**Product**
A six-axis articulated robot arm, sold to machine builders who bolt it into loading and handling cells under their own name.

**Why**
They need a mid-size arm that fits beside a machine tool and drops into a cell without redesign.

**Goals and targets**
- 300 arms a year; a middle-priced product
- Payload 7 kg, its centre of mass up to 100 mm in front of the tool flange
- Reach 1111 mm from the base axis to the wrist centre
- Joint speeds, base to flange: 250, 200, 280, 400, 400 and 600 °/s
- Base axis turns at least ±150°
- Repeatability ±0.05 mm
- At most 90 kg, and at most 430 mm wide seen from the front

**Must fit**
- Pedestal: four M12 threads on a 215 mm square; two 8 mm dowels at (-82, 112) and (82, -112) mm from its centre
- Tool: ISO 9409-1-31.5-4-M5
- Our existing controller: 200 V servo drives, 3.2 kW in all, and 24 V
- At the forearm: 24 V 1.5 A, ten signals and two 4 mm air lines for the tool

**Use and safety**
- Factory hall, 5 to 40 °C, dust and oil mist
- No cable or hose loose on the outside
- Every joint holds when power fails; a trapped person can be freed with the controller dead
- ISO 10218-1; the first three axes have mechanical limits that withstand full speed and load
- Joint positions survive being unplugged
- Routine service with the arm bolted in place

**Making**
- Built by a machine shop with a small foundry
- No budget for permanent moulds or casting dies; fitters assemble by hand

# The design

**What the outstretched arm asks of each joint**

The worst static case is the arm level and straight, with 7 kg held 100 mm beyond the flange. I split the reach into 100 mm from the waist axis to the shoulder axis, 505 mm of upper arm and 505 mm of forearm with a 40 mm offset at the elbow. Straightened, that is 100 + 505 + √(505² + 40²) = 1111.6 mm.

At the shoulder (J2) the load takes 7 × 9.81 × 1.21 = 83 N m. I estimate 18.5 kg of elbow, forearm and hand at 0.75 m, another 136 N m, and about 50 N m for the upper arm. That makes 270 N m. At the elbow (J3) I get about 92 N m. At J4, and at J5, it is about 15 N m with the hand at its worst angle. J1 and J6 mostly accelerate.

The repeatability target rules out ordinary gears at the joints, since their play is multiplied by the reach. I take closed strain wave units with crossed roller output bearings. Counting 65% through a reducer and 97% through a belt or mitre pair:

- J2: 3.82 N m × 120 × 0.65 = 298 N m. The reducer is rated at 294, so that is the limit, against 270 needed.
- J3: 154 N m from the motor, 118 from the reducer, against 92.
- J4: 34 N m rated, against 15.
- J5: 17.5 N m rated, against 15. This is the tightest after J2.
- J1 and J6: 200 and 11 N m rated, for acceleration.

The speeds then limit the ratios. J3 at 280 °/s is 46.7 rpm × 80 × 48/30 = 5970 rpm, just inside the motors' 6000. The motors add up to the controller's 3.2 kW.

**Where the motors go**

The 430 mm width decides the shoulder. Hung outside the right cheek of this fork, the J2 motor's 151 mm body would take the width past 500 mm. I put it on the axis inside the arm's hub, with the wave generator straight on its shaft. The hub is 240 mm long and holds the whole drive; over its covers the shoulder is 390 mm wide. The price is access, which I come back to.

J3's motor could sit at the elbow. I place it across the root of the upper arm's fork instead, with a belt of 227 mm centres. Its 2.1 kg then loads the shoulder by about 5 N m less, and the left side of the elbow stays free for cables.

For the wrist, a motor in line with the J5 reducer would add 98 mm to a forearm that is 157 mm wide. So both 100 W motors lie across the forearm, 138 and 202 mm behind the wrist centre, each with a belt in one prong. J6 needs a corner turned, which a pair of mitre gears does ahead of its reducer. Their backlash of up to 0.08 mm at 12.5 mm radius is divided by 50, which leaves 0.013 mm at 100 mm from the flange's axis. The pair couples J5 into J6, and the controller must correct that.

**Two bearings on one axis**

The upper arm and the elbow each hang in a fork, with the reducer on the right and an 80 × 100 × 10 ball bearing on a hollow trunnion on the left. The reducer has a stiff bearing of its own, so the two must line up. The shoulder's fork bores are finished in one pass. The J2 and J3 reducers have 0.4 mm of room in their seats and are located by two dowels each, one in a hole and one in a slot. The ball bearing has 0.5 mm to find its place along the journal, and retaining compound then fixes it.

**Fourteen lines through the turning joints**

Nothing may hang outside, so the harness goes through the axes. That is why J1 and J4 have hollow reducers with belt-driven motors beside them; a motor on the axis would block the way. Seven lines pass J4 through an 18 mm bore and fill 36% of it. Clips and bushes grip the bundle on both sides of each joint that it crosses, and the free length between them takes the twist: at J3, the worst, 135° over 380 mm is 355° a metre, just under the 360 that torsion-rated cable allows. At 375 mm nothing is left, so the loom's drawing must hold the 380. Life is still to be tested.

I split the harness into two looms, joined by plugs under the elbow's cover; only the air tubes run on unbroken. Each loom can be tested on the bench, and the forearm comes off without rewiring. The tool's socket and air ports sit in a panel on top of the forearm.

**Stopping a runaway waist**

At full speed and load the turning arm carries about 360 J, and a drive that still pushes adds about 150. A 20 × 10 mm polyurethane bumper has 3 cm³; it can't take that. A rigid stop would pass the blow into the castings. I let a steel bar bend.

It is 20 × 30 mm S355, standing 100 mm free of its ribs in the base. A steel dog under the shoulder meets it 95 mm above them, at 102 mm radius. The drive's peak of 500 N m gives 4.9 kN and 4900 × 95 / 3000 = 155 MPa, so it stays straight. In a run-on it yields at a bending moment of roughly 1600 N m and absorbs the energy in about 18° of bend. A sight glass shows a bent bar, which comes out through the hatch.

J2 has polyurethane bumpers at both ends; J3 has them at the rear, and a sleeved steel pin at its forward end. J4 to J6 rely on the controller alone.

**Castings at 300 a year**

The links are hollow, curved and carry machined seats. Milling them from solid wastes most of the block, and die casting needs the dies we can't buy. Sand casting in A356 needs only patterns and cores. It asks for about 1.5° of draft, 2 mm of stock on machined faces, and walls of 5 to 7 mm in the links. The inner faces of the forks stay as cast, so I leave 4 mm a side at J2 and J3 and 3 mm at the wrist.

The wrist body is small and full of fits, so it is milled from 6061. Hubs, shafts and flanges are turned; panels and motor plates are laser-cut. Motors, reducers, belts, pulleys, gears and bearings are bought.

**Building it and getting back in**

The J1 reducer goes in from above and its motor from below. The shoulder follows, then the arm with its J2 drive already built in. The elbow, J4 drive, forearm and wrist follow in turn, then the looms and covers. Slotted plates tension the belts, and each axis is zeroed with a 4 mm gauge.

Two backup cells behind the base's hatch keep the encoders' turn counts, and are changed one at a time. All six motors have spring-applied brakes. Each has a release button on the connector panel, which also works from any 24 V supply plugged in beside it.

**Against the brief**

- Payload: not shown. Holding the arm stretched out leaves 8% in hand at J2, but on estimated masses: these must be taken from the model before release. The motors' heat in a hard cycle is to be tested.
- Reach: met, 1111 mm.
- Speeds: met on motor speed; J2's reducer then takes in 33.3 × 120 = 4000 rpm, which its maker has to confirm. Cycle times to be tested.
- Base axis: met, ±170°.
- Repeatability: to be tested.
- Mass: met by estimate. The parts add up to 80 kg without the cables; I allow 2 kg for those and specify 82.
- Width: met, 390 mm.
- Pedestal, tool flange, controller supply, tool lines: met, by M12 clearance holes on a 215 mm square with both dowel holes, four M5 on a 31.5 mm circle, 3.2 kW of 200 V motors, and twelve cores with two 4 mm tubes.
- 5 to 40 °C: to be tested; no fan cools the motors.
- Dust and oil mist: to be tested. The covers, the floor plate and the stop's holder have gaskets. The 1 mm gap at the waist would lead through the stop bar's opening into the base, so soft foam fills the opening round the bar. The zero pin holes of J3 and J5 would lead from the forks into the arm, so a rubber plug closes each.
- Nothing loose outside: met; the harness runs inside from the base's panel to the forearm's.
- Holding without power: met. J2's brake has the least in hand, 4 × 120 = 480 N m against 270.
- Freeing a person: not met yet, and to be tested. The brakes release from any 24 V supply, but the push that the geared joints then need is unknown until worked out from their back-driving torques, and J2 and J3 sink unless someone holds the arm, onto whoever is caught under it. A notice on the buttons' guard says that a second person or a hoist must take the arm's weight before these two are pressed. That isn't enough: they need a device that bears the arm while their brakes are open, and the model has none yet.
- ISO 10218-1: to be tested, together with the controller's stop circuit.
- Mechanical limits: not met yet, and to be tested. J1's bar holds on paper, but the cast ribs that grip it are unproven; their stress at the bar's 1600 N m has to be worked out. I am wary of J2 and J3: at least 140 J at J2 (½ × 24 kg m² × 3.5², without the rotor) will crush its bumper flat, and the cast lug takes the rest. With J3's sleeve crushed, the forearm clears the upper arm by only 2 mm. Both joints need steel stops that bend, as J1's does, sized also for the rotor, the arm's weight and a drive that still pushes; J3 at least will lose some travel to give them room.
- Positions kept when unplugged: met, for about 2 × 2400 mAh / 0.3 mA = 16000 hours on new cells, which drain while it is plugged in too.
- Routine service in place: met for the cells and for greasing J1, J2 and the mitre gears; the other four reducers have no grease ports. They need them too, unless their makers vouch for one filling for life. The J1 motor, 80 mm square, should come out through the opening behind the connector box, which is over 100 mm wide; that is to be tried on the first arm. The J2 motor needs the arm lifted from its fork. The buyer should say whether a motor change may ask for that.
- Tooling: met, with patterns, core boxes, a drilling jig and steel-rule cutting dies. The base leaves the foundry little margin, so its first castings should be sectioned.
- 300 a year, assembled by hand: not shown; the foundry's and the fitters' hours have to be worked out.
- Price: not costed; the bought parts need quotes at that number.

The model below still has the old stops at J2 and J3, and the old grease points. No arm should be delivered until these stops are changed, J2 and J3 can't sink on release and freeing a person has been tried; the grease ports wait for the reducer makers' answer.

design.py (build123d, millimetres) builds the pieces and their assembly, and ends with product, the parts list, where each made piece names the folder of its shop programs. Its other words: bodies: what moves as one, the first standing still; joins: how the copies of a body hold; joints: a tree, each at 0 in the pose drawn; couples: gears, screws, belts and cables; cables: drawn only; order: each copy with the way it comes from, and how far; show: about six seconds of the product at work; stands: false if it is held, hung or bolted down; mounted: what a wall, door or bench holds; yearly: how many are made in a year; spec: the ratings, loads, sizes and flows of such a product; drives: what moves each axis; tools: tool points with their payload. Part 1 of 6:

FILE: design.py
"""Six-axis industrial arm, 7 kg payload. In each moving link's frame x points forward, y to the robot's left and z up."""

import math
from bisect import bisect
from contextlib import contextmanager
from functools import cache, partial
from itertools import accumulate
from typing import NamedTuple

from build123d import *


def circle_of(pcd, count, start=0, centre=(0, 0)):
    turns = [math.radians(start + 360 * k / count) for k in range(count)]
    return [(centre[0] + pcd / 2 * math.cos(t), centre[1] + pcd / 2 * math.sin(t)) for t in turns]


def paired(*spots):
    """Spots with their mirror images across the first coordinate."""
    return [(k * a, *rest) for a, *rest in spots for k in ((1, -1) if a else (1,))]


def disc(d, centre=(0, 0)):
    """An outline is a list of circles (a, b, radius) with a band drawn taut round them."""
    return [(*centre, d / 2)]


def rounded(a0, a1, b0, b1, r):
    return [(a0 + r, b0 + r, r), (a1 - r, b0 + r, r), (a1 - r, b1 - r, r), (a0 + r, b1 - r, r)]


def grown(circles, by):
    return [(a, b, r + by) for a, b, r in circles]


class Reducer(NamedTuple):
    """Closed strain wave unit. Its flange stands on z = 0, the output looks up and the input end down."""
    size: int
    ratio: int
    torque: int  # rated, N m
    flange: tuple  # diameter, thickness
    bolts: tuple  # circle, count, thread
    body: float
    depth: float  # body below the flange
    height: float  # output face
    output: float
    output_bolts: tuple
    recess: float  # pilot in the output face
    bore: float
    input: tuple  # diameter, length
    input_bolts: tuple
    grams: tuple  # housing, output, input shaft


class Motor(NamedTuple):
    """AC servo motor with brake and absolute encoder. Its face lies on z = 0, the shaft looks up, the plugs along x."""
    watts: int
    torque: float  # rated, N m
    brake: float  # holding, N m
    frame: float
    flange: float
    pilot: float
    bolts: tuple  # circle, thread
    shaft: tuple  # diameter, length, key
    lengths: tuple  # stator, brake, encoder
    grams: tuple  # stator, rotor, brake, encoder
    rear_plugs: bool = False  # both plugs stand on the rear cap instead


class Belt(NamedTuple):
    """HTD belt stage from a bought motor pulley to a driven pulley."""
    pitch: int
    width: int
    teeth: int
    driver: int
    driven: int

    def radius(self, teeth):
        return teeth * self.pitch / math.tau

    @property
    def centres(self):
        r1, r2, c = self.radius(self.driver), self.radius(self.driven), 100
        for _ in range(40):
            a = math.asin((r1 - r2) / c)
            c = (self.pitch * self.teeth - r1 * (math.pi + 2 * a) - r2 * (math.pi - 2 * a)) / (2 * math.cos(a))
        return c


class Clip(NamedTuple):
    """Rubber-lined P-clip. Its lower leg lies on z = 0 and the bundle runs along y."""
    d: int  # of the bundle
    screw: int  # from the bundle's axis to the screw
    end: int  # and to the legs' end
    run: float  # straight rubber on the lower leg
    arc: int  # how far the rubber goes round the loop
    grams: tuple  # band, liner


class Connector(NamedTuple):
    """Keyed and latched wire-to-wire plug and socket, drawn mated. The socket snaps into a plate whose face is z = 0, and the plug stands over it."""
    poles: int
    volts: int
    amps: float
    width: float
    thickness: float
    grams: float


class Nipple(NamedTuple):
    """Grease nipple to DIN 71412. Its hexagon stands on z = 0, and an angled head looks along x."""
    flats: float
    body: float  # height of the hexagon
    angle: int  # the head's lean from the thread's axis
    knee: float  # height at which the head's axis leaves the thread's
    out: float  # along the head's axis to its foot


# Axes
J2_X, J2_Z, UPPER, OFFSET, FORE, WRIST = 100, 516, 505, 40, 505, 100
POSE = {"J1": -22, "J2": -40, "J3": 15, "J4": 32, "J5": 35, "J6": 0}
RANGE = {"J1": (-170, 170), "J2": (-105, 133), "J3": (-205, 65), "J4": (-190, 190), "J5": (-120, 120), "J6": (-360, 360)}
J2 = (J2_X, J2_Z)
J3 = (0, UPPER)
J4 = (0, OFFSET)

# Shop sizes
STOCK = 2  # machining stock on castings
DRAFT = math.tan(math.radians(1.5))
LEAD = 0.5  # lead-in chamfer of seats
EDGE_BREAK = 0.4  # the mill takes so much off the cut edges that a hand meets; small pieces are tumbled instead
SLIP = 0.03  # clearance of a pilot, taken off the shaft
CIRCLED = 0.1  # a seat over 100 across is circled with an end mill, so much over the stock h7 pilot of the J1 reducer, which has no second bearing
DOWELLED = 0.4  # and so much round those of J2 and J3, which two dowels keep in line with their second bearing
DOWEL = (5, 16)  # ISO 2338, pressed half way in
DOWEL_HOLE, DOWEL_SLOT = DOWEL[0] + 0.02, 6  # one dowel of a pair slips into a hole, the other into a slot as wide and so long, which points at the hole
PRESS = 0.025  # a bearing's seat is bored so much under its outer ring: N7
DRIVE_FIT = 0.05  # a steel pin is turned so much over its reamed hole in aluminium: s6
SLIDE = 0.025  # and its journal turned so much under the inner ring: g6
FLOAT = 0.5  # room for a support bearing to find its place on the journal, where retaining compound then keeps it from fretting
GASKET, SQUEEZED = 1, 0.85  # free and fitted thickness
FOAM, FOAM_SQUEEZED = 2, 1.4  # the same of closed-cell foam
PITCH = {3: 0.5, 4: 0.7, 5: 0.8, 6: 1, 8: 1.25, 10: 1.5, 12: 1.75}
CLEAR = {3: 3.4, 4: 4.5, 5: 5.5, 6: 6.6}
HEAD = {3: (5.5, 2.5), 4: (7, 3), 5: (8.5, 4), 6: (10, 5), 8: (13, 6)}  # ISO 4762: head, key
BUTTON_HEAD = {4: (7.6, 2.2, 2.5), 5: (9.5, 2.75, 3)}  # ISO 7380: head, its height, key
SINK = {3: 6.5, 4: 8, 5: 10, 6: 11}

# Drives
# The reducers of J1 and J4 have the sizes of stock hollow units. That of J2 mounts on its motor: its wave generator has no bearings
# of its own, and floats on an Oldham hub that is keyed to the motor's shaft.
# Those of J2, J3, J5 and J6 have the gearing and ratings of their frame size in a housing flanged to order
REDUCER = {
    "J1": Reducer(40, 80, 206, (175, 14), (158, 12, 6), 140, 40, 30, 118, (88, 12, 6), 70, 46, (64, 8), (55, 6, 4), (5850, 1160, 380)),
    "J2": Reducer(40, 120, 294, (175, 14), (158, 12, 6), 140, 32, 30, 118, (88, 12, 6), 70, 0, (), (), (3700, 1300, 600)),
    "J3": Reducer(32, 80, 118, (138, 12), (125, 12, 5), 113, 0, 58, 97, (72, 12, 5), 52, 36, (64, 7), (55, 6, 4), (2200, 700, 300)),
    "J4": Reducer(20, 80, 34, (95, 8), (84, 12, 3), 74, 25.5, 19, 62, (46, 8, 4), 31, 21, (34, 6), (27.5, 6, 3), (1010, 205, 115)),
    "J5": Reducer(17, 80, 22, (79, 6), (71, 12, 3), 62, 0, 32, 46, (36, 8, 3), 22, 0, (22, 7), (16, 4, 3), (440, 130, 60)),
    "J6": Reducer(17, 50, 16, (82, 6), (72, 12, 3), 62, 10, 24, 55, (48, 8, 3), 22, 0, (22, 5), (16, 4, 3), (440, 150, 60)),
}
OUTPUT_RISE = 3  # the output stands so far proud of its housing
REDUCER_DOWELS = {joint: circle_of(REDUCER[joint].bolts[0], 2, 15) for joint in ("J2", "J3")}  # between the flange's screws, seen from -Y
WAVE_GENERATOR = (98, 14.5, 32)  # of J2: diameter, width, hub
LARGE_MOTOR = Motor(1000, 3.18, 3.2, 80, 8, 70, (90, 6), (19, 35, 6), (80, 32, 24), (1900, 750, 750, 150))
SHOULDER_MOTOR = Motor(1200, 3.82, 4, 80, 8, 70, (90, 6), (19, 35, 6), (95, 32, 24), (2250, 880, 750, 210), True)
REAR_PLUGS, REAR_CAP_SCREWS = [(-7, -5), (8, -5)], paired((8, -18.5))  # in its aluminium cap: power and encoder; two M3 holes for a cable clamp
ELBOW_MOTOR = Motor(600, 1.91, 1.3, 60, 6, 50, (70, 5), (14, 30, 5), (95, 33, 22), (1150, 440, 420, 100))
ROLL_MOTOR = Motor(200, 0.64, 1.3, 60, 6, 50, (70, 5), (14, 30, 5), (50, 33, 22), (560, 220, 420, 100))
WRIST_MOTOR = Motor(100, 0.32, 0.32, 40, 5, 30, (46, 4), (8, 20, 3), (52, 28, 18), (310, 100, 190, 50))
PLUG = (9, 14, 12)  # height over the motor's side, width, length
BELT = {"J1": Belt(5, 15, 70, 32, 48), "J3": Belt(5, 15, 130, 30, 48), "J4": Belt(3, 9, 75, 40, 44), "J5": Belt(3, 6, 130, 36, 40), "J6": Belt(3, 6, 174, 36, 42)}
HTD = {5: (0.57, 1.2), 3: (0.38, 0.85)}  # pitch line over the tips, belt's back
HTD_GROOVE = {5: (2.16, 1.56, 0.48, 6), 3: (1.28, 0.91, 0.26, 15)}  # ISO 13050 type H: depth, bottom radius, tip radius, flank angle
HTD_TOOTH = {5: (2.06, 1.49, 0.43, 6), 3: (1.17, 0.86, 0.26, 15)}  # of the belt: height, crown radius, root radius, flank angle
MOTOR_PULLEY = {15: (7, 1, 17, 4), 9: (6, 1, 10, 3), 6: (6, 1, 8, 3)}  # by belt width: hub, flange, face, set screw
DRIVEN_PULLEY = {15: (16, 5.5, 6, 46), 9: (10, 3, 3, 21), 6: (9, 3, 3, 8)}  # by belt width: face, pilot depth, web, bore
BIG_BEARING, WRIST_BEARING, SHAFT_BEARING = (80, 100, 10), (50, 65, 7), (8, 19, 6)
MITRE = (1, 25, 5.3, 23, 20)  # module, teeth, face, mounting distance, hub
GEAR_SHIM = (8, 14, 0.5)  # DIN 988, picked from 0.1 to 1 behind each mitre gear for 0.03 to 0.08 of backlash
KEY, KEY_DEPTHS = (3, 10), (1.8, 1.4)  # DIN 6885 A: width, length; depth in the shaft and in the hub
SHAFT_SEAL = (8, 16, 5)
CIRCLIP, CIRCLIP_GROOVE = (0.8, 1.5, 3.2), (7.6, 0.9)  # DIN 471 8 x 0.8: thickness, width, lugs

# Zeroing: at the zero of each joint a 4 mm key drops into a pair of notches (J1, J2, J4, J6), or a 4 mm pin into a pair of holes (J3, J5)
ZERO_GAUGE, ZERO_NOTCH_DEEP, ZERO_NOTCH_LONG = 4, 3, 10
J3_ZERO_PIN, J5_ZERO_PIN = (64, 20), (-31, 31)  # under the left arm cover and the right forearm cover
ZERO_PLUG = (4.2, 5, 6, 1.5)  # closes each of these two holes, and is pulled out for the pin: diameter, length, head, its height
J4_ZERO_R, J6_ZERO_TURN = 61, 15

# Greasing: a tube leads from each nipple to the output bearing of its reducer. The grease goes through the teeth and the wave generator to a wide plug
# in the reducer itself, which is taken out while the gun works: 8 across and 15 long, that way needs under 0.1 bar
GREASE_ADAPTER = (10, 10, 20)  # thread, its length, whole length
GREASE_INLET = {"J1": circle_of(112, 1, -30)[0], "J2": (0, -62)}  # in the input end of the housing
J1_RELIEF = circle_of(112, 1, 210)[0]  # under the reducer, behind the hatch; that of J2 is in the middle of its output, under the right shoulder cover
RELIEF_PLUG, RELIEF_PITCH, RELIEF_WAY = (12, 12, 17, 3), 1.5, 8  # DIN 908: thread, its length, collar, its height
PUSH_IN, PUSH_IN_STOP = (6, 5, 10, 16.7), 1.7  # fitting for 4 mm tube: thread, its length, flats, height; the tube's end over the seat
BUMPER, LARGE_BUMPER = (14, 8, 5, 8), (20, 10, 6, 10)  # diameter, height, thread, stud

# Base
FOOT, FOOT_T, FOOT_R = 260, 28, 12
ANCHORS, ANCHOR_HOLE, ANCHOR_SEAT_Z = paired((107.5, 107.5), (107.5, -107.5)), 14, 25  # for M12 bolts
FOOT_DOWELS = [(-82, 112), (82, -112)]
FOOT_RELIEF = (90, 4)
FLOOR_PLATE_D, FLOOR_PLATE_T, FLOOR_PLATE_Z, FLOOR_PLATE_SCREWS = 248, 2, 7, circle_of(239, 4, 45)
COLUMN_FOOT_R, COLUMN_R, DECK_Z, DECK_T, BASE_WALL = 121, 130, 277, 14, 7
LUG_X, LUG_Y, LUG_Z, LUG = 146, 36, 243, (26, 32)
NIPPLE_X, NIPPLE_Z, ZERO_PIN_Z = 126, 220, 263
HATCH = rounded(-60, 60, 46, 208, 9)
HATCH_Y, HATCH_GAP, HATCH_WALL = -100, 1, 4
HATCH_SCREWS = paired((53, 56), (53, 127), (53, 198))
HATCH_OPENING, HATCH_HOLLOW = rounded(-45, 45, 61, 193, 12), rounded(-48, 48, 51, 203, 14)
BOX_Y, BOX_KNEE_Y, BOX_END_Y, BOX_WALL = 132, 188, 222, 5
BOX_TOP, BOX_END_TOP = 262, 232
BOX_SCREWS = paired((72, 36), (72, 200))
BOX_OPENING = rounded(-62, 62, 34, 228, 14)
BOX_WINDOW = rounded(-53, 53, 42, 196, 8)
PANEL, PANEL_T = rounded(-64, 64, 30, 208, 6), 4
PANEL_SCREWS = paired((58.5, 56), (58.5, 119), (58.5, 182))
PANEL_Y = BOX_END_Y + SQUEEZED
POWER_SOCKET, SIGNAL_SOCKET = ((-22, 167), 46, 57), ((30, 172), 28, 40)  # place, hole, flange
BASE_AIR, RELEASE_INLET = [(19, 139), (40, 139)], (-4, 129)
EARTH_STUDS, BASE_EARTH, BASE_EARTH_Y = [(-46, 132), (-46, 122), (10, 120)], (-54, 110), 124  # for the supply, the base and the shoulder; in the base
BRAKE_COLUMNS = [14 * k - 35 for k in range(6)]  # J1 to J6
RELEASE_BUTTONS, BUTTON_REAR = [(x, 94 - 24 * (k % 2)) for k, x in enumerate(BRAKE_COLUMNS)], 18
GUARD, GUARD_T, GUARD_WELL = rounded(-52, 52, 42, 116, 5), 5, 17  # each button lies 3 deep in a well of the guard
NOTICE_T = 0.5  # printed label on the guard
BOARD, BOARD_CORNER, BOARD_AT, BOARD_T, BOARD_STANDOFF = (100, 70), 2, (0, 79), 1.6, 30
BOARD_HOLES = paired((45, 30), (45, -30))
BOARD_PLUGS = {
    **{f"J{k + 1} encoder": (19 * (k % 3 - 1), 20 - 9 * (k // 3)) for k in range(6)}, "signal": (0, 29), "cell 1": (-42, 17), "cell 2": (-42, 6),
    **{f"J{k + 1} {plug}": (x, y) for k, x in enumerate(BRAKE_COLUMNS) for plug, y in (("brake", -15), ("button", -30))}, "brakes": (0, 1), "inlet": (44, -8)}
BATTERY, BATTERY_EARS, BATTERY_PLUG_PITCH = (58, 18, 17), 72, 5.08
BATTERY_Y, BATTERY_Z = -88, (176, 150)  # two cells behind the hatch, changed one at a time
BATTERY_SCREWS = paired((BATTERY_EARS / 2 - 3.5, 0))
POST_AT, POST_D, POST_H, POST_FLATS = ANCHORS[-1], 24, 30, 22
POST_FOOT, POST_SPIGOT, POST_BORE = (27, 2), (16, 12), 13  # diameter, length; the fourth anchor bolt passes through it
BASE_CLIP_AT, BASE_CLIP_POST = (0, 30), 30
RING_H, RING_FLOOR, RING_RIM_R = 13, 3, 112
RING_SCREWS = circle_of(240, 6, 30)
# J1 stop: 1 degree past each end a dog under the shoulder meets the tip of a flat bar, whose foot lies between two pairs of ribs in the base.
# The bar bears the drive's 500 N m without yielding. A run-on at full speed and load (360 J with the rotor, and 150 J from a drive that still pushes)
# bends it at 1600 N m through 18 degrees, of the 20 that its well allows, and 7 of its 9 mm of overlap with the dog are left.
# A bent bar's witness hole is off the middle of the sight glass. With its holder off, it is tilted inward and taken out through the hatch.
STOP_R, STOP_BAR, STOP_TIP, STOP_FOOT_Z = 102, (20, 30, 180), (18, 12), 110  # thickness, width, length; the tip's width and length
STOP_RIBS, STOP_RIB_X = [(108, 130), (165, 190)], -90  # from and to, in z
STOP_WELL, STOP_WELL_Z = rounded(-114, -87, -50, 50, 6), 250  # through the deck
STOP_FOAM = 12  # height of the foam that fills the well round the bar, soft enough to give way when the bar bends or is taken out
STOP_HOLDER, STOP_HOLDER_T, STOP_SEAT_X = rounded(-30, 30, 90, 210, 9), 5, -118
STOP_HOLDER_SCREWS, STOP_BAR_SCREWS = paired((23, 120), (23, 178)), [(0, 125), (0, 165)]
SIGHT_GLASS, SIGHT_X, SIGHT_Z = (16, 5, 20, 1.5), -127, 246  # hole, length in it, rim, its height
DOG_FOOT, DOG_NOSE, DOG_NOSE_H, DOG_SCREWS = (18, 12), rounded(-6, 6, -8, 8, 1), 10, paired((17, 0))  # the foot's width and depth
J1_PLATE_Z, J1_PLATE_T = 200, 6
J1_PLATE_SCREWS = paired((56, 52), (56, 80))
J1_SLEEVE = (44, 40, 208, 72, 4)  # outside, bore, lower end, flange, its thickness
J1_SLEEVE_SCREWS = circle_of(60, 3, 90)

# Shoulder. Rows: z, rear, front, half width, fullness
SHOULDER_Z, SHOULDER_WALL, CHEEK_R, CHEEK_BLEND = DECK_Z + RING_H + 1, 6, 107, 10
FLARE = [(285, -130, 130, 130, 2), (293, -130, 131, 130, 2), (315, -130, 165, 135, 2), (345, -131, 215, 146, 2), (375, -131, 250, 160, 2), (410, -116, 268, 176, 2.1), (460, -84, 266, 190, 2.5), (516, -56, 256, 196, 2.9), (570, -44, 244, 192, 3), (605, -32, 232, 181, 3), (630, -15, 215, 166, 3)]
CHEEK_FRONT, CHEEK_REAR = [(121, 280), (123, 345), (143, 395)], [(-130, 372), (-142, 354)]
CHEEK_Y, FORK_WALL, FORK_BORE = 124, 12, 100
FORK_PLAY = 4  # beside the inner faces of the J2 and J3 forks, which stay as cast within 2.5
FLOOR_Z = 388
SHOULDER_FLOOR = [(240, 297), (112, 297), (108, 372, 50), (62, FLOOR_Z, 30), (-70, FLOOR_Z, 100), (-160, 358)]
BUTTRESS = [(129, 294), (108, 342), (92, 342), (92, 294)]
CAP_D, CAP_SEAT_Y, CAP_OPENING, CAP_RIM, CAP_H = 148, 181, 128, 7, 13
CAP_SCREW_CIRCLE = 138
CHEEK_LAND_Y = 184  # flat land round the cover, which the casting lies on
PAD, PAD_Y, PAD_T = [(5, 392, 10), (55, 392, 10)], 170, 3
CHEEK_PLUGS = [(133, 411, 168), (24, 426, 171), (-8, 483, 165)]  # x, z, y of the spot face
FRONT_BLOCK, FRONT_BLOCK_Y = rounded(100, 121, 293, 311, 3), -76
J2_BUMPERS, J2_BUMPER_Z = [(-80, 45), (-80, -45)], 385  # they meet the arm 3 degrees past the rear end of J2
# J2's forward stop: 3 degrees past that end, a bumper on a lug of the arm's hub meets a lug on the left cheek, under the axis
ARM_LUG, ARM_LUG_X, ARM_LUG_BUMPER = rounded(70, 119, 60, 109, 6), (-10, 26), (109, 97)  # seen from the front; its rear and front face
CHEEK_LUG, CHEEK_LUG_Y, J2_OVERRUN = (45, 107, 56), 98, 3  # length, outer edge and blunt heel, in the arm's frame as they meet
LID_D, LID_OPENING, LID_T = 124, 102, 2
LID_SCREWS = circle_of(113, 4, 45)
FORK_FLANGE, FORK_FLANGE_T, FORK_PCD, TRUNNION_BORE = 126, 10, 114, 70
ADAPTER_D, ADAPTER_T, ADAPTER_PCD, ADAPTER_SPIGOT = 138, 14, 124, 110
ADAPTER_O_RING = (107, 2)
J2_CLIP_Y, J2_CLIP_BLOCK, J2_CLIP_BLOCK_FLOOR = 142, (-13, 22, 42, 10), 24  # on the J2 motor, inside the trunnion: from and to in x, length, thickness
TRUNNION_EARTH = circle_of(104, 1, 150)
TRUNNION_JACKS = circle_of(FORK_PCD, 2, 30)  # two of its own screws push it out here

# Upper arm. Rows: z, right, left, half depth, fullness
HUB_R, HUB_Y, HUB_STEP_Y, ARM_WALL, NECK_BLEND = 90, CHEEK_Y - FORK_PLAY, -70, 6, 16
NECK = [(25, -88, 88, 80, 4), (70, -84, 84, 70, 4.5), (115, -80, 80, 63, 5), (150, -81, 81, 62, 5), (180, -91, 91, 61, 5), (205, -107, 107, 60, 5), (230, -120, 120, 59, 5), (262, -126, 126, 58, 6), (335, -126, 126, 58, 6)]
TEARDROP = [(*J3, 83), (0, 284, 62)]
PRONG_Y, PRONG_FACE_Y, PRONG_RIM, CROTCH_Z = 105, 130, 12.5, 334
SCOOP = [(112, 120), (66, 170), (39, 275, 200), (4, 350)]  # clears the corners of the rolled forearm by 7 at the end of J3
SCOOP_WALL = 5
ARM_COVER = [(0, 0), (5, 1), (12, 5), (19, 14), (25, 26)]  # height, inset
ARM_COVER_SCREWS = paired((0, 581), (64, 546), (71, 456), (63, 368), (55, 278), (0, 229))
ARM_COVER_HOLES = paired((21, 258))
COVER_WALL, COVER_SEAT = 4, 6
J3_MOTOR_Z, J3_LEAN, J3_PLATE_T = UPPER - BELT["J3"].centres, 3, 6  # the belt stage leans back about J3, to keep the motor 3 clear of the scoop's cast wall
J3_PULLEY_ROOM, J3_PULLEY_ROOM_DEEP = 57, 18.5  # skimmed in the cover from its joint face, so that no casting touches the motor's pulley
J3_WINDOW = [(x, J3_MOTOR_Z + z, r) for x, z, r in ((0, -33, 9), (21.5, -25.5, 10), (21.5, 25.5, 10), (-21.5, 25.5, 10), (-21.5, -25.5, 10))]
J3_PLATE_SCREWS = [(x, J3_MOTOR_Z + z) for x, z in ((37.5, -14), (37.5, 8), (12, 42), (-20, 42))]
CABLE_WINDOW = rounded(-25, 21, 248, 316, 22)
CLIP_Z = 326
HUB_NIPPLE, HUB_PLUGS = (-46, 62), {6: (10, 62), 4: (-37, 88)}  # bearing from the front toward the elbow, and y; the plugs by their thread
# J3's forward stop: half a degree past that end, the cushioned tip of a pin in the left prong meets the end of a rebate in the elbow's barrel.
# With the cushion crushed flat, the corners of the rolled forearm are still 2 off the scoop
J3_STOP_R, J3_OVERRUN, STOP_PIN_D, J3_REBATE = 70, 0.5, 20, (20, 9)  # the rebate's width and depth
STOP_CAP, STOP_CAP_STRETCH = (15, 18, 9), 0.4  # bore, outside, length; the pin's tip is so much thicker than the bore
NECK_SCREW, NECK_SCREW_Y, VENT_SCREW = (28, 124), 78.5, (6, 6)

# Elbow. Rows: x, bottom, top, half width, fullness
BARREL_R, BARREL_Y, ELBOW_WALL, BARREL_BLEND = 80, PRONG_Y - FORK_PLAY, 5, 6
ELBOW = [(-77, 14, 60, 30, 3), (-69, -2, 102, 56, 3.5), (-44, -20, 130, 67, 4), (5, -30, 139, 70, 4), (70, -30, 139, 70, 4.2), (142, -25, 128, 70, 4.5), (150, -25, 128, 70, 4.5)]
ELBOW_FACE_X, J4_PLATE_X, J4_SEAT_X = 142, 160, 150
J4_PLATE = rounded(-70, 70, -25, 128, 38)
ELBOW_MOUTH = rounded(-56, 56, -11, 121.5, 22)
J4_PLATE_SCREWS, J4_DOWELS = paired((62.5, 18), (62.5, 50), (62.5, 82), (22, -17.5)), paired((62.5, 34))
J4_MOTOR_X, J4_MOTOR_PLATE_T = 96, 6
J4_MOTOR_Z = OFFSET + BELT["J4"].centres
J4_MOTOR_PLATE_SCREWS = paired((44, 73), (44, 104))
J4_BLOCK, J4_BLOCK_AT = (20, 45, ELBOW_FACE_X - J4_MOTOR_X - J4_MOTOR_PLATE_T), (40, 88.5)  # two solid blocks lead the motor's heat into the J4 plate
J4_BLOCK_SCREWS, J4_BLOCK_FLOOR = [(0, 6), (0, -6)], 12
J3_BUMPERS, J3_BUMPER_Z = [(151, 25), (151, -25)], 128  # on the J4 plate; they meet the arm 3 degrees past the rear end of J3
J4_SLEEVE = (20, 18, 108, 36, 3)  # outside, bore, rear end in the elbow, flange, its thickness
J4_SLEEVE_SCREWS = circle_of(29, 3, 90)
ELBOW_CLIP_AT, ELBOW_CLIP_TURN, ELBOW_CLIP_POST = (-18, -22), -90, 16
HOOD_X, HOOD_Z = 0, 81  # where the elbow's cover parts from it
HOOD_SCREWS = [(x, y) for y, x in paired((57, -14), (42, -52))]
HOOD_OPENING = rounded(-45, 20, -48, 48, 20)
HOOD_SEAT = [(-3.5, 66.5, 2), (-46, 39.5, 25.5), (-53, 0, 20), (-46, -39.5, 25.5), (-3.5, -66.5, 2)]  # outlines of the cover's two gaskets
HOOD_ARCH = [(67, 83, 2), (32.5, 101.5, 34), (23, 122.5, 15.5), (-23, 122.5, 15.5), (-32.5, 101.5, 34), (-67, 83, 2)]
ELBOW_PAD, ELBOW_PAD_Y = [(99, 32, 9), (92, 62, 9)], 82
ELBOW_TOP_SCREWS, ELBOW_TOP_SEAT_Z = [(65, 48), (65, -48)], 132

# Forearm, from the wrist centre
ROOT_X, SEAM_X, FORE_Y, FORE_Z, TIP_R, FORE_WALL = -343, -290, 60, 66, 56, 5
FORE_SIDE = [(0, 0, TIP_R), (-120, 10, TIP_R), (SEAM_X + 8, FORE_Z - 8, 8), (SEAM_X + 8, 8 - FORE_Z, 8), (-120, -10, TIP_R)]
FORE_COVER_SIDE = [(0, 0, TIP_R), (-120, 10, TIP_R), (SEAM_X + 5, FORE_Z - 5, 5), (SEAM_X + 5, 5 - FORE_Z, 5), (-120, -10, TIP_R)]
FORE_POCKET = [(0, 0, TIP_R - 10), (-120, 10, TIP_R - 10), (SEAM_X + 15, FORE_Z - 20, 9), (SEAM_X + 15, 20 - FORE_Z, 9), (-120, -10, TIP_R - 10)]
FORE_COVER = [(0, 0), (4.5, 0.9), (10.5, 4), (15, 10), (17.5, 18)]  # height, inset
FORE_COVER_SCREWS = [(x, z) for z, x in paired((0, 51), (52, -21), (59, -105), (60.5, -194), (60.5, -281))]
FORE_COVER_HOLES = [(-42, 11), (-42, -11), (-276, -8)]
FORK_Y, LEDGE_Y = 45, 52
NOSE = [(-124, 80), (-70, 0, 40), (-124, -80)]
ROOT_SECTION, ROOT_WALL = rounded(-78, 78, -FORE_Z, FORE_Z, 19), 5
ROOT_FLOOR, SPIGOT_FOOT_X = 10, ROOT_X + 5  # the rear wall is twice as thick as the room for the J4 reducer is deep
SPIGOT, SPIGOT_X, SPIGOT_BORE = rounded(-43, 43, -36, 36, 12), -259, 58
SPIGOT_SCREWS = [(x, z) for x in (-278, -266) for z in (-14, 14)]
MOTOR_WINDOW = rounded(-238, -102, -23, 23, 8)
WRIST_MOTOR_X = {j: -BELT[j].centres for j in ("J5", "J6")}
WRIST_PLATE_SCREWS, WRIST_PLATE_T = paired((16, 30), (16, -30)), 5
TOOL_PANEL, TOOL_OPENING, TOOL_PANEL_Z, TOOL_PANEL_T = rounded(-216, -136, -30, 30, 6), rounded(-205, -147, -21, 21, 8), 64, 2
TOOL_PANEL_SCREWS = [(x, y) for x in (-210, -142) for y in (-24, 24)]
TOOL_SOCKET, TOOL_PLUG, TOOL_AIR = (-162, 0), 8, [(-190, -12), (-190, 12)]
RETAINER_D, RETAINER_FLANGE, RETAINER_PCD, RETAINER_LIP = 70, (88, 4), 79, 2  # a cartridge round the J5 bearing
RETAINER_SCREWS, RETAINER_JACKS = circle_of(RETAINER_PCD, 4, 45), circle_of(RETAINER_PCD, 2)

# Wrist
WRIST_R, WRIST_BLEND, J6_SEAT_X = 48, 6, 64
WRIST_Y = FORK_Y - 3  # the inner faces of the prongs stay as cast within 1.5
WRIST_NIPPLE = (34, 0)
WRIST_PLUG, WRIST_PLUG_Z = (11, 11), -45  # relief and sight hole under the mitre mesh
GEAR_ROOM, GEAR_FLOOR_Y, PINION_WAY = 45, -19, 30
WRIST_TRUNNION_Y, WRIST_TRUNNION_D, WRIST_TRUNNION_PCD = 37, 64, 57
BLACK_RING_D, BLACK_RING_H = 82, 18
TOOL_DISC, TOOL_DISC_T = 56, 6
TOOL_BOSS, TOOL_RECESS, TOOL_PCD, TOOL_THREAD, TOOL_PIN = 40, 20, 31.5, 5, 5  # ISO 9409-1-31.5-4-M5

# Break-outs: the harness is two looms, made up and tested on the bench, with a plug on each lead. The arm loom runs from a rack behind the connector panel
# to a rack under the elbow's cover, and the forearm loom from there on. Its plugs pass the J4 sleeve one at a time, the two power plugs first.
CONNECTOR = {"Large": Connector(6, 600, 23, 18, 13, 14), "Small": Connector(8, 600, 8.5, 13, 9, 5), "Signal": Connector(14, 250, 3, 14, 6, 3)}
CONNECTOR_ENDS, RACK_T = (-12, 14), 2  # where the leads enter the socket and the plug
BASE_RACK = {**{f"J{k + 1} power": ("Large" if k < 3 else "Small", 9 * k - 36, 180 - 26 * (k % 2)) for k in range(6)}, "tool": ("Signal", 28, 176)}  # x and z
BASE_RACK_STANDOFF, ELBOW_RACK_X = 45, -32
ELBOW_RACK = {name: ("Small" if "power" in name else "Signal", 11 * k - 34) for k, name in enumerate(("J5 encoder", "J6 power", "tool", "J5 power", "J6 encoder"))}  # y
ELBOW_RACK_AIR, RACK_GROMMET = {"air A": (ELBOW_RACK_X, 41), "air B": (ELBOW_RACK_X, 30)}, (8, 4.5)  # the tubes pass unbroken through grommets: hole, bore
ELBOW_RACK_SCREWS, ELBOW_RACK_REAR = [(ELBOW_RACK_X, 53), (ELBOW_RACK_X, -53)], [(-42, 36), (-42, -36)]
RACK_CLIP_AT, RACK_CLIP_POST = (-8, 39), 20

# Cable clips and grease nipples, from their data sheets
CLIP = {"Base": Clip(25, 17, 23, 9, 303, (8.9, 2.6)), "Arm": Clip(22, 16, 22, 8.4, 301, (8.2, 2.3)), "Elbow": Clip(14, 14, 20, 6.5, 292, (6.2, 1.6))}
P_CLIP_W = 12  # width of the steel band
P_CLIP_T = 0.8  # thickness of the band
P_CLIP_LINER = 1.5  # thickness of the rubber under the band
P_CLIP_BEND = 1.5  # inner radius of the upper leg's bend
P_CLIP_HOLE = 5.3  # screw hole
P_CLIP_LEGS = 2 * P_CLIP_T + 0.2  # both legs, under the screw
P_CLIP_WIDE = 14.4  # width over the rubber
GREASE_NIPPLE_D = 6  # thread, major diameter
GREASE_NIPPLE_DEEP = 5.5  # length of the thread
STRAIGHT_NIPPLE, ANGLED_NIPPLE = Nipple(7, 3, 0, 3, 0), Nipple(9, 12.5, 90, 8, 4.5)
GREASE_NIPPLE_HEAD = 6.5  # diameter of the head's bead, which the coupler grips

BASE_CLIP_SCREW = (BASE_CLIP_AT[0], BASE_CLIP_AT[1] - CLIP["Base"].screw)
RACK_CLIP_SCREW = (RACK_CLIP_AT[0], RACK_CLIP_AT[1] - CLIP["Elbow"].screw)
ELBOW_CLIP_SCREW = circle_of(2 * CLIP["Arm"].screw, 1, -ELBOW_CLIP_TURN, ELBOW_CLIP_AT)
ARM_CLIP_SCREW = (CLIP["Arm"].screw, CLIP_Z)
CLIP_RISE = {size: clip.d / 2 + P_CLIP_LINER + P_CLIP_T for size, clip in CLIP.items()}
J1_BUSH, J4_BUSH = (CLIP["Base"].d, J1_SLEEVE[1] + 1, 48), (CLIP["Elbow"].d, J4_SLEEVE[1] + 0.5, 22)  # bore, outside before it is pushed in, flange

# Levels that follow from the reducers
J1_OUT_Z = DECK_Z + REDUCER["J1"].height
J1_FLOOR_Z = J1_OUT_Z + 12
J2_SEAT_Y = REDUCER["J2"].height - HUB_Y
J2_MOTOR_Y = J2_SEAT_Y + REDUCER["J2"].depth + ADAPTER_T
J2_MOTOR_END_Y = J2_MOTOR_Y + sum(SHOULDER_MOTOR.lengths)
CHEEK_SEAT_Y, PRONG_SEAT_Y = CHEEK_Y + FORK_WALL, PRONG_Y + FORK_WALL
J3_FLANGE_Y = -PRONG_SEAT_Y - REDUCER["J3"].flange[1]
J3_OUT_Y = J3_FLANGE_Y + REDUCER["J3"].height
J3_WALL_Y = J3_OUT_Y + 12
J4_OUT_X = J4_SEAT_X + REDUCER["J4"].height - FORE
J4_WALL_X = J4_OUT_X + 9
J5_FLANGE_Y = -LEDGE_Y - REDUCER["J5"].flange[1]
J5_OUT_Y = J5_FLANGE_Y + REDUCER["J5"].height
J6_OUT_X = J6_SEAT_X + REDUCER["J6"].height
J6_IN_X = J6_SEAT_X - REDUCER["J6"].depth - REDUCER["J6"].input[1]
WRIST_BEARING_Y = FORK_Y + RETAINER_LIP


# ---------------------------------------------------------------- Outlines, lofts and machined features

def sign(side):
    return -1 if side[0] == "-" else 1


def spot(side, a, b, level):
    """A point seen from a side: (a, b) is (y, z) from X, (x, z) from Y and (x, y) from Z."""
    return Vector(*{"X": (level, a, b), "Y": (a, level, b), "Z": (a, b, level)}[side[-1]])


def toward(side):
    return spot(side, 0, 0, sign(side))


def band(circles):
    """The arcs of an outline, anticlockwise: centre, radius, first and last angle. A negative radius makes a hollow corner."""
    if sum(p[0] * q[1] - q[0] * p[1] for p, q in zip(circles, circles[1:] + circles[:1])) < 0:
        circles = circles[::-1]
    pairs = zip(circles, circles[1:] + circles[:1])
    normals = [math.atan2(q[1] - p[1], q[0] - p[0]) - math.acos((p[2] - q[2]) / math.dist(p[:2], q[:2])) for p, q in pairs]
    return [(*c, normals[k - 1], normals[k - 1] + (normals[k] - normals[k - 1]) % math.copysign(math.tau, c[2])) for k, c in enumerate(circles)]


def outline(side, circles, level=0):
    if len(circles) == 1:
        a, b, r = circles[0]
        return Wire.make_circle(r, Plane(spot(side, a, b, level), spot(side, 0.6, 0.8, 0), spot(side, 0, 0, 1)))
    arcs = [[spot(side, a + r * math.cos(t), b + r * math.sin(t), level) for t in (t0, (t0 + t1) / 2, t1)] for a, b, r, t0, t1 in band(circles)]
    return Wire([e for p, q in zip(arcs, arcs[1:] + arcs[:1]) for e in (Edge.make_three_point_arc(*p), Edge.make_line(p[2], q[0]))])


def prism(side, circles, start, end):
    return Solid.extrude(Face(outline(side, circles, start)), spot(side, 0, 0, end - start))


def tapered(side, circles, *levels, smooth=False):
    """A loft through an outline at each (level, inset)."""
    return Solid.make_loft([outline(side, grown(circles, -inset), level) for level, inset in levels], not smooth)


def drafted(side, circles, start, end, slope=DRAFT):
    return tapered(side, circles, (start, 0), (end, abs(end - start) * slope))


def profile(side, corners, level=0):
    """A face through corners (a, b), rounded where a corner gives a radius."""
    face = Face(Wire.make_polygon([spot(side, a, b, level) for a, b, *_ in corners]))
    for a, b, *radius in corners:
        if radius:
            face = face.fillet_2d(radius[0], [min(face.vertices(), key=lambda v: (Vector(v) - spot(side, a, b, level)).length)])
    return face


def slab(side, corners, start, end):
    return Solid.extrude(profile(side, corners, start), spot(side, 0, 0, end - start))


def spun(side, corners, centre=(0, 0)):
    """A solid of revolution through corners (radius, level)."""
    plane = Plane(spot(side, *centre, 0), spot(side, 0.6, 0.8, 0), spot(side, 0, 0, 1))
    return Solid.revolve(plane * profile("Y", corners), 360, Axis(plane.origin, plane.z_dir))


def section(s, a0, a1, half, n):
    """A superellipse from a0 to a1 at the parting, whose halves lean in by the draft."""
    mid, wide, lean = (a0 + a1) / 2, (a1 - a0) / 2, DRAFT * half * min(n - 1.5, 1)
    turns = [k * math.pi / 400 for k in range(401)]
    rise = [abs(math.sin(t)) ** (2 / n) if 0 < k < 400 else 0 for k, t in enumerate(turns)]
    edges = []
    for way in (1, -1):
        fine = [Vector(s, mid + (wide - lean * r) * math.copysign(abs(math.cos(t)) ** (2 / n), math.cos(t)), way * half * r) for t, r in zip(turns, rise)]
        run = [0, *accumulate((q - p).length for p, q in zip(fine, fine[1:]))]
        marks = [(bisect(run, d := run[-1] * k / 14) - 1, d) for k in range(1, 14)]
        points = [fine[0], *(fine[i] + (fine[i + 1] - fine[i]) * ((d - run[i]) / (run[i + 1] - run[i])) for i, d in marks), fine[-1]]
        ends = [Vector(0, -lean, k * way * half).normalized() * (run[-1] / 14) for k in (1, -1)]
        edges.append(Edge.make_spline(points, ends, parameters=list(range(15)), scale=False))
    return Wire(edges)


def flowing(rows, along, pull, wall=0, count=18):
    """A smooth body through rows; with a wall, the room inside it."""
    def slope(k, i):
        before, after = rows[max(k - 1, 0)], rows[min(k + 1, len(rows) - 1)]
        return (after[i] - before[i]) / (after[0] - before[0])

    rows = [(r[0], *(r[i] + way * wall * min(math.hypot(1, slope(k, i)), 2) for i, way in ((1, 1), (2, -1), (3, -1))), r[4]) for k, r in enumerate(rows)]
    steps = [math.hypot(q[0] - p[0], max(abs(v - u) for u, v in zip(p[1:4], q[1:4]))) for p, q in zip(rows, rows[1:])]
    rates = [[(v - u) / h for u, v in zip(p, q)] for p, q, h in zip(rows, rows[1:], steps)]
    slopes = [rates[0], *([2 * u * v / (u + v) if u * v > 0 else 0 for u, v in zip(p, q)] for p, q in zip(rates, rates[1:])), rates[-1]]
    plane, wires = Plane((0, 0, 0), toward(along), toward(pull)), []
    for i in range(count):
        s, k = i * sum(steps) / (count - 1), 0
        while k < len(steps) - 1 and s > steps[k]:
            s, k = s - steps[k], k + 1
        t, h = s / steps[k], steps[k]
        row = [(1 + 2 * t) * (1 - t) ** 2 * a + t * (1 - t) ** 2 * h * p + t * t * (3 - 2 * t) * b + t * t * (t - 1) * h * q for a, b, p, q in zip(rows[k], rows[k + 1], slopes[k], slopes[k + 1])]
        wires.append(plane * section(*row))
    return Solid.make_loft(wires)


def blended(shape, a, b, radius):
    """The sum or the common part of two solids, with a fillet where their skins meet."""
    solid, skins = shape.solid(), (a.shell(), b.shell())
    return solid.fillet(radius, [edge for edge in solid.edges() if all(skin.distance_to(edge @ 0.5) < 1e-3 for skin in skins)])


class Cut(NamedTuple):
    """A machined feature, entered from one side. Levels are coordinates along that side's axis."""
    kind: str
    name: str
    side: str
    top: float
    floor: float
    shape: list  # an outline, or the spots of holes
    size: float = 0  # diameter, thread or width
    cored: list = None  # the opening that is there before
    lead: float = None  # level of a lead-in chamfer: this cut is a fit
    bored: tuple = None  # the levels between which the boring head runs, where it finishes a seat on the far side as well or instead


def faced(name, side, level, circles, cored=None, stock=2 * STOCK + 1):
    return Cut("face", name, side, level + sign(side) * stock, level, circles, cored=cored)


def pocket(name, side, top, floor, circles, cored=None):
    return Cut("pocket", name, side, top, floor, circles, cored=cored)


def seat(name, side, mouth, floor, circles, cored=None):
    return Cut("pocket", name, side, mouth + sign(side) * 0.2, floor, circles, cored=cored, lead=mouth)


def contour(name, side, top, floor, circles, stock, fit=False):
    return Cut("contour", name, side, top, floor, circles, stock, lead=top if fit else None)


def drilled(name, side, level, depth, spots, d):
    return Cut("drill", name, side, level, level - sign(side) * depth, spots, d)


def sunk(name, side, top, floor, spots, d):
    return Cut("sink", name, side, top, floor, spots, d)


def tapped(name, side, level, depth, spots, thread):
    return Cut("tap", name, side, level, level - sign(side) * depth, spots, thread)


def reamed(name, side, level, depth, spots, d):
    return Cut("ream", name, side, level, level - sign(side) * depth, spots, d)


def slotted(name, side, top, floor, runs, width):
    return Cut("slot", name, side, top, floor, runs, width)


def arced(name, side, top, floor, radius, start, end, width):
    """A groove about the origin, from one bearing to another."""
    return Cut("arc", name, side, top, floor, [circle_of(2 * radius, 1, bearing)[0] for bearing in (start, (start + end) / 2, end)], width)


def zero_notch(name, side, top, floor, root, bearing, centre=(0, 0), long=5):
    """A notch for the zero gauge that runs outward from a radius."""
    return slotted("zero notch of " + name, side, top, floor, [[circle_of(2 * r + ZERO_GAUGE, 1, bearing, centre)[0] for r in (root, root + long)]], ZERO_GAUGE)


def dowel_slot(hole, at):
    """It keeps a piece from turning about its first dowel, and takes up the scatter of the distance between the two."""
    share = (DOWEL_SLOT - DOWEL_HOLE) / 2 / math.dist(hole, at)
    return [(*(q + k * share * (q - p) for p, q in zip(hole, at)), DOWEL_HOLE / 2) for k in (-1, 1)]


def pilot_hole(cut):
    """Diameter and extra depth of the hole that is drilled first."""
    return {"tap": (round(cut.size - PITCH.get(cut.size, 0), 1), 2.5 * PITCH.get(cut.size, 0)), "ream": (round(cut.size - 0.2, 1), 1)}.get(cut.kind, (cut.size, 0))


def removed(cut):
    """The solids that a feature takes away."""
    side, k = cut.side, sign(cut.side)
    if cut.kind == "contour":
        core = prism(side, cut.shape, cut.floor - k, cut.top + 2 * k)
        if cut.lead is not None:
            core = core - (prism(side, grown(cut.shape, 1), cut.top - k * LEAD, cut.top + 3 * k) - tapered(side, cut.shape, (cut.top - k * (LEAD + 2), -2), (cut.top + k, LEAD + 1)))
        return [prism(side, grown(cut.shape, cut.size), cut.floor, cut.top + k) - core]
    if cut.kind == "pocket" and cut.lead is not None and len(cut.shape) == 1:
        a, b, r = cut.shape[0]
        return [spun(side, [(0, cut.floor), (r, cut.floor), (r, cut.lead - k * LEAD), (r + LEAD + 0.2, cut.top), (0, cut.top)], (a, b))]
    if cut.kind in ("face", "pocket"):
        lead = [tapered(side, cut.shape, (cut.lead - k * (LEAD + 1), 1), (cut.top, -LEAD - 0.2))] if cut.lead is not None else []
        return [prism(side, cut.shape, cut.floor, cut.top).fuse(*lead) if lead else prism(side, cut.shape, cut.floor, cut.top)]
    if cut.kind == "slot":
        return [prism(side, [(*p, cut.size / 2), (*q, cut.size / 2)], cut.floor, cut.top + k) for p, q in cut.shape]
    if cut.kind == "arc":
        path = Edge.make_three_point_arc(*((a, b) for a, b in cut.shape))
        flat = Face(Wire([path]).offset_2d(cut.size / 2))
        plane = Plane(spot(side, 0, 0, cut.floor), spot(side, 1, 0, 0), spot(side, 1, 0, 0).cross(spot(side, 0, 1, 0)))
        return [Solid.extrude(plane * flat, spot(side, 0, 0, cut.top + k - cut.floor))]
    if cut.kind == "sink":
        return [prism(side, disc(cut.size, p), cut.floor, cut.top) for p in cut.shape]
    d, extra = pilot_hole(cut)
    end, start = cut.floor - k * extra, cut.top + k * 1.5
    steps = [(d / 2, end), (d / 2, cut.floor)] if extra else []
    return [spun(side, [(0, end - k * d * 0.182), *steps, (cut.size / 2, cut.floor), (cut.size / 2, start), (0, start)], p) for p in cut.shape]


def machine(cuts):
    """Takes machined features off the part that is being built."""
    for cut in cuts:
        add(removed(cut), mode=Mode.SUBTRACT, clean=False)


def place(side, a, b, level, turn=0):
    """The place of a piece whose z looks to that side."""
    return Plane(spot(side, a, b, level), spot(side, 1, 0, 0), toward(side)).location * Rot(0, 0, turn)


def bolts(pattern, centre=(0, 0), start=0):
    return circle_of(pattern[0], pattern[1], start, centre)


def offset_by(spots, centre):
    return [(centre[0] + a, centre[1] + b) for a, b in spots]


# ---------------------------------------------------------------- Base

STOP_BAR_X = -STOP_R - STOP_BAR[0] / 2  # its outer face
STOP_SLOT = rounded(-STOP_BAR[1] / 2 - 0.15, STOP_BAR[1] / 2 + 0.15, STOP_FOOT_Z - 10, STOP_RIBS[-1][1] + 10, 9)
CELL_SCREWS = [p for z in BATTERY_Z for p in offset_by(BATTERY_SCREWS, (0, z))]


def column_r(z):
    return COLUMN_FOOT_R + (COLUMN_R - COLUMN_FOOT_R) * (z - FOOT_T) / (DECK_Z - FOOT_T)


def column(inset=0):
    return spun("Z", [(0, FOOT_T), (COLUMN_FOOT_R - inset, FOOT_T), (COLUMN_R - inset, DECK_Z), (0, DECK_Z)])


def box_section(top=BOX_TOP):
    """The connector box seen from behind: upright sides under a hipped top."""
    return [(0, 30, 12), (73, 32, 12), (73, 204, 12), (54, top - 16, 14), (0, top - 14, 14), (-54, top - 16, 14), (-73, 204, 12), (-73, 32, 12)]


@cache
def base_outside():
    half, ridge = FOOT / 2, DRAFT * FOOT / 3
    with BuildPart() as base:
        add(spun("Z", [(0, 10), (half - 2, 10), (half - 2, FOOT_T - 1.5), (COLUMN_FOOT_R, FOOT_T - 1.5, 6), (column_r(DECK_Z + STOCK), DECK_Z + STOCK), (0, DECK_Z + STOCK)]))
        plan = slab("Z", [(0, half + ridge / 2), (-half, half - ridge / 2, FOOT_R), (-half, ridge / 2 - half, FOOT_R), (0, -half - ridge / 2), (half, ridge / 2 - half, FOOT_R), (half, half - ridge / 2, FOOT_R)], -STOCK, 2 * FOOT_T)
        add(plan & slab("Y", [(-half - 1, -5), (half + 1, -5), (half + 1, FOOT_T - ridge / 2), (0, FOOT_T + ridge / 2), (-half - 1, FOOT_T - ridge / 2)], -FOOT, FOOT))
        add(prism("Y", grown(box_section(), -2), 0, BOX_Y + STOCK))  # neck for the connector box
        for k in (1, -1):
            for y in (-LUG_Y, LUG_Y):  # transport lugs
                add(tapered("X", rounded(y - LUG[0] / 2, y + LUG[0] / 2, LUG_Z - LUG[1] / 2, LUG_Z + LUG[1] / 2, 8), (k * 108, -4), (k * 130, -0.5), (k * (LUG_X + STOCK), 0.5), smooth=True))
    return base.part

@cache
def base_room():
    low, high, bore, ledge = COLUMN_FOOT_R - BASE_WALL, DECK_Z - DECK_T, REDUCER["J1"].body / 2 - STOCK, J1_PLATE_Z + J1_PLATE_T
    with BuildPart() as room:
        add(spun("Z", [(0, -10), (low, -10), (low, FOOT_T), (column_r(high) - BASE_WALL, high, 10), (bore, high), (bore, DECK_Z + 10), (0, DECK_Z + 10)]))
        add(prism("Y", rounded(-74, 74, 34, 232, 24), 0, BOX_Y - 12))
        add(prism("Y", grown(HATCH, 7), -140, HATCH_Y + 10), mode=Mode.SUBTRACT)  # frame of the hatch
        for k in (1, -1):
            add(prism("Z", rounded(min(k * 47, k * 140), max(k * 47, k * 140), 40, 92, 8), ledge + 2, ledge + 12), mode=Mode.SUBTRACT)  # ledges of the motor plate
        add([prism("Z", disc(16, p), ledge - STOCK, ledge + 3) for p in J1_PLATE_SCREWS], mode=Mode.SUBTRACT)
        add([prism("Y", disc(18, p), BOX_Y - 22, BOX_Y) for p in BOX_SCREWS], mode=Mode.SUBTRACT)
        add([prism("Z", disc(20, p), DECK_Z - 22, DECK_Z) for p in RING_SCREWS], mode=Mode.SUBTRACT)
        add(prism("Y", BOX_OPENING, 0, BOX_Y + 10) - prism("Z", rounded(-140, 140, -20, 100, 8), J1_PLATE_Z - 10, DECK_Z))
        add(prism("Y", HATCH_OPENING, -140, 0))
        add(prism("Y", grown(HATCH, HATCH_GAP - STOCK), -140, HATCH_Y - STOCK))
        add([prism("X", rounded(-90, 90, *levels, 4), -140, STOP_RIB_X) for levels in STOP_RIBS], mode=Mode.SUBTRACT)  # ribs of the stop, which run on into the wall
        add(prism("X", grown(STOP_HOLDER, 4), -140, STOP_SEAT_X + 5), mode=Mode.SUBTRACT)  # and the land of its holder
        add(prism("X", disc(20, (0, NIPPLE_Z)), NIPPLE_X - GREASE_ADAPTER[1], 140), mode=Mode.SUBTRACT)
        add([prism("Y", [(x, z, 6), (1.6 * x, z, 6)], BATTERY_Y - STOCK - 2, BATTERY_Y + 8) for x, z in CELL_SCREWS], mode=Mode.SUBTRACT)  # lugs for the cells
        add(prism("Y", [(*BASE_EARTH, 7), (BASE_EARTH[0] - 24, BASE_EARTH[1], 7)], BASE_EARTH_Y - 12, BASE_EARTH_Y + STOCK), mode=Mode.SUBTRACT)  # earth lug
    return room.part


def base_cuts():
    unit, plate_z, width = REDUCER["J1"], J1_PLATE_Z + J1_PLATE_T, FOOT_RELIEF[0] / 2
    return [
        faced("foot", "-Z", 0, rounded(-133, 133, -133, 133, 12), disc(220)),
        pocket("relief in the foot", "-Z", -1, FOOT_RELIEF[1], rounded(-150, 150, -width, width, 11), rounded(-100, 100, -width, width, 11)),
        pocket("recess of the floor plate", "-Z", -1, FLOOR_PLATE_Z + SQUEEZED, disc(FLOOR_PLATE_D + 1), disc(220)),
        tapped("floor plate", "-Z", FLOOR_PLATE_Z + SQUEEZED, 10, FLOOR_PLATE_SCREWS, 4),
        reamed("dowel holes", "-Z", 0, 12, FOOT_DOWELS, 8),
        drilled("anchor holes", "-Z", 0, FOOT_T + 2, [p for p in ANCHORS if p != POST_AT], ANCHOR_HOLE),
        reamed("corner post", "-Z", 0, FOOT_T + 2, [POST_AT], POST_SPIGOT[0]),
        sunk("seats of the motor plate", "-Z", plate_z - 4, plate_z, J1_PLATE_SCREWS, 20),
        tapped("motor plate", "-Z", plate_z, 14.5, J1_PLATE_SCREWS, 6),
        faced("deck", "+Z", DECK_Z, disc(2 * COLUMN_R + 4), disc(unit.body - 2 * STOCK)),
        seat("reducer seat", "+Z", DECK_Z, DECK_Z - DECK_T - 2, disc(unit.body + CIRCLED), disc(unit.body - 2 * STOCK)),
        tapped("reducer", "+Z", DECK_Z, DECK_T + 2, bolts(unit.bolts), unit.bolts[2]),
        tapped("waist ring", "+Z", DECK_Z, 11, RING_SCREWS, 5),
        pocket("well of the stop", "+Z", DECK_Z + 1, STOP_WELL_Z, STOP_WELL),
        faced("box face", "+Y", BOX_Y, box_section(), BOX_OPENING),
        tapped("box", "+Y", BOX_Y, 13, BOX_SCREWS, 5),
        sunk("seat of the earth terminal", "+Y", BASE_EARTH_Y + 4, BASE_EARTH_Y, [BASE_EARTH], 15),
        tapped("earth", "+Y", BASE_EARTH_Y, 8.5, [BASE_EARTH], 4),
        pocket("hatch recess", "-Y", -COLUMN_R - 1, HATCH_Y, grown(HATCH, HATCH_GAP), HATCH_OPENING),
        tapped("hatch", "-Y", HATCH_Y, 12, HATCH_SCREWS, 4),
        sunk("seats of the cells", "-Y", BATTERY_Y - 6, BATTERY_Y, CELL_SCREWS, 15),
        tapped("cells", "-Y", BATTERY_Y, 9.5, CELL_SCREWS, 3),
        *(cut for side in ("+X", "-X") for cut in (
            sunk("lug faces", side, sign(side) * (LUG_X + 4), sign(side) * LUG_X, paired((LUG_Y, LUG_Z)), 40),
            tapped("lugs", side, sign(side) * LUG_X, 18, paired((LUG_Y, LUG_Z)), 12))),
        pocket("seat of the stop's holder", "-X", -COLUMN_R - 1, STOP_SEAT_X, grown(STOP_HOLDER, 0.5)),
        pocket("slot of the stop", "-X", STOP_SEAT_X - 1, STOP_RIB_X + STOCK, STOP_SLOT),
        tapped("holder", "-X", STOP_SEAT_X, 9, STOP_HOLDER_SCREWS, 5),
        sunk("seat of the sight glass", "-X", -COLUMN_R - 1, SIGHT_X, [(0, SIGHT_Z)], SIGHT_GLASS[2] + 2),
        reamed("sight glass", "-X", SIGHT_X, BASE_WALL + 1, [(0, SIGHT_Z)], SIGHT_GLASS[0]),
        sunk("seat of the grease adapter", "+X", COLUMN_R + 1, NIPPLE_X, [(0, NIPPLE_Z)], 12),
        tapped("grease adapter", "+X", NIPPLE_X, GREASE_ADAPTER[1] + 3.5, [(0, NIPPLE_Z)], GREASE_ADAPTER[0]),
        reamed("seat of the zero gauge", "+X", column_r(ZERO_PIN_Z), 4, [(0, ZERO_PIN_Z)], ZERO_GAUGE),
        sunk("anchor seats", "+Z", FOOT_T + 3, ANCHOR_SEAT_Z, ANCHORS, 28),
    ]


def make_base():
    with BuildPart() as base:
        add(base_outside())
        add(base_room(), mode=Mode.SUBTRACT)
        machine(base_cuts())
    return base.part


def hatch_outside():
    return drafted("Y", HATCH, HATCH_Y - SQUEEZED + STOCK, -COLUMN_R - 2) & column()


def hatch_room():
    return drafted("Y", HATCH_HOLLOW, HATCH_Y + STOCK + 2, -COLUMN_R - 2, 2 * DRAFT) & column(HATCH_WALL)


def hatch_cuts():
    back = HATCH_Y - SQUEEZED
    return [
        faced("joint face", "+Y", back, grown(HATCH, 1), HATCH_HOLLOW),
        drilled("screw holes", "+Y", back, 6, HATCH_SCREWS, CLEAR[4]),
        slotted("notches for the heads", "-Y", -COLUMN_R, back - 5, [((x, z), (x * 1.2, z)) for x, z in HATCH_SCREWS], SINK[4]),
    ]


def make_hatch():
    with BuildPart() as hatch:
        add(hatch_outside())
        add(hatch_room(), mode=Mode.SUBTRACT)
        machine(hatch_cuts())
    return hatch.part


def box_body(inset, start, end):
    sections = ((start, BOX_TOP), (BOX_KNEE_Y - inset / 2, BOX_TOP), (end, BOX_END_TOP))
    return Solid.make_loft([outline("Y", grown(box_section(top), -inset - (y - BOX_Y) * DRAFT), y) for y, top in sections], True)


def connector_box_outside():
    return box_body(0, BOX_Y + SQUEEZED - STOCK, BOX_END_Y + STOCK)


def connector_box_room():
    start = BOX_Y + SQUEEZED - STOCK
    with BuildPart() as room:
        add(box_body(BOX_WALL, start - 1, BOX_END_Y - 7))
        for x, z in BOX_SCREWS:  # columns of the screws, which run square into the walls
            column_plan = [(x, z, 8), (1.2 * x, z, 8), (x, z + math.copysign(24, z - BOX_TOP / 2), 8)]
            add(tapered("Y", column_plan, (start - 2, 0), (BOX_END_Y, -1.6)), mode=Mode.SUBTRACT)
        add(drafted("Y", grown(BOX_WINDOW, -1), BOX_END_Y - 9, BOX_END_Y + 20, 2 * DRAFT))
    return room.part


def connector_box_cuts():
    face = BOX_Y + SQUEEZED
    return [
        faced("joint face", "-Y", face, grown(box_section(), 1), BOX_OPENING),
        drilled("screw holes", "-Y", face, 22, BOX_SCREWS, CLEAR[5]),
        faced("panel face", "+Y", BOX_END_Y, box_section(BOX_END_TOP), grown(BOX_WINDOW, -2)),
        pocket("window", "+Y", BOX_END_Y + 1, BOX_END_Y - 8, BOX_WINDOW, grown(BOX_WINDOW, -2)),
        sunk("counterbores", "+Y", BOX_END_Y + 1, face + 20, BOX_SCREWS, SINK[5]),
        tapped("panel", "+Y", BOX_END_Y, 8.5, PANEL_SCREWS, 4),
    ]


def make_connector_box():
    with BuildPart() as box:
        add(connector_box_outside())
        add(connector_box_room(), mode=Mode.SUBTRACT)
        machine(connector_box_cuts())
    return box.part


# ---------------------------------------------------------------- Shoulder

DOG_PLAN = [(x, y, DOG_FOOT[0] / 2) for x, y in DOG_SCREWS]
DOG_SEAT = [(x, y + STOP_R, r) for x, y, r in DOG_PLAN]
DOG_BOSS = grown([*DOG_SEAT, *((x, COLUMN_R, r) for x, _, r in DOG_SEAT[::-1])], 7)  # it runs on into the wall, where a riser feeds it


def cheek_outline(y, inset):
    """The shoulder seen from its side."""
    rim = [Vector(J2_X + (CHEEK_R - inset) * math.cos(math.radians(a)), y, J2_Z + (CHEEK_R - inset) * math.sin(math.radians(a))) for a in (-35, 60, 147)]
    front = [Vector(x - inset, y, z) for x, z in CHEEK_FRONT]
    rear = [Vector(x + inset, y, z - inset / 2) for x, z in CHEEK_REAR]
    corners = [rim[2], *rear, Vector(rear[-1].X, y, front[0].Z), front[0]]
    sweep = Edge.make_spline([*front, rim[0]], [Vector(0, 0, 1), Vector(math.sin(math.radians(35)), 0, math.cos(math.radians(35)))])
    return Wire([Edge.make_three_point_arc(*rim), *(Edge.make_line(p, q) for p, q in zip(corners, corners[1:])), sweep])


def shoulder_body(wall=0):
    sides = Solid.make_loft([cheek_outline(y, wall + (abs(y) - 120) * DRAFT) for y in (-210, 0, 210)], True)
    flare = flowing(FLARE, "+Z", "+Y", wall)
    return blended(flare & sides, flare, sides, CHEEK_BLEND - wall)
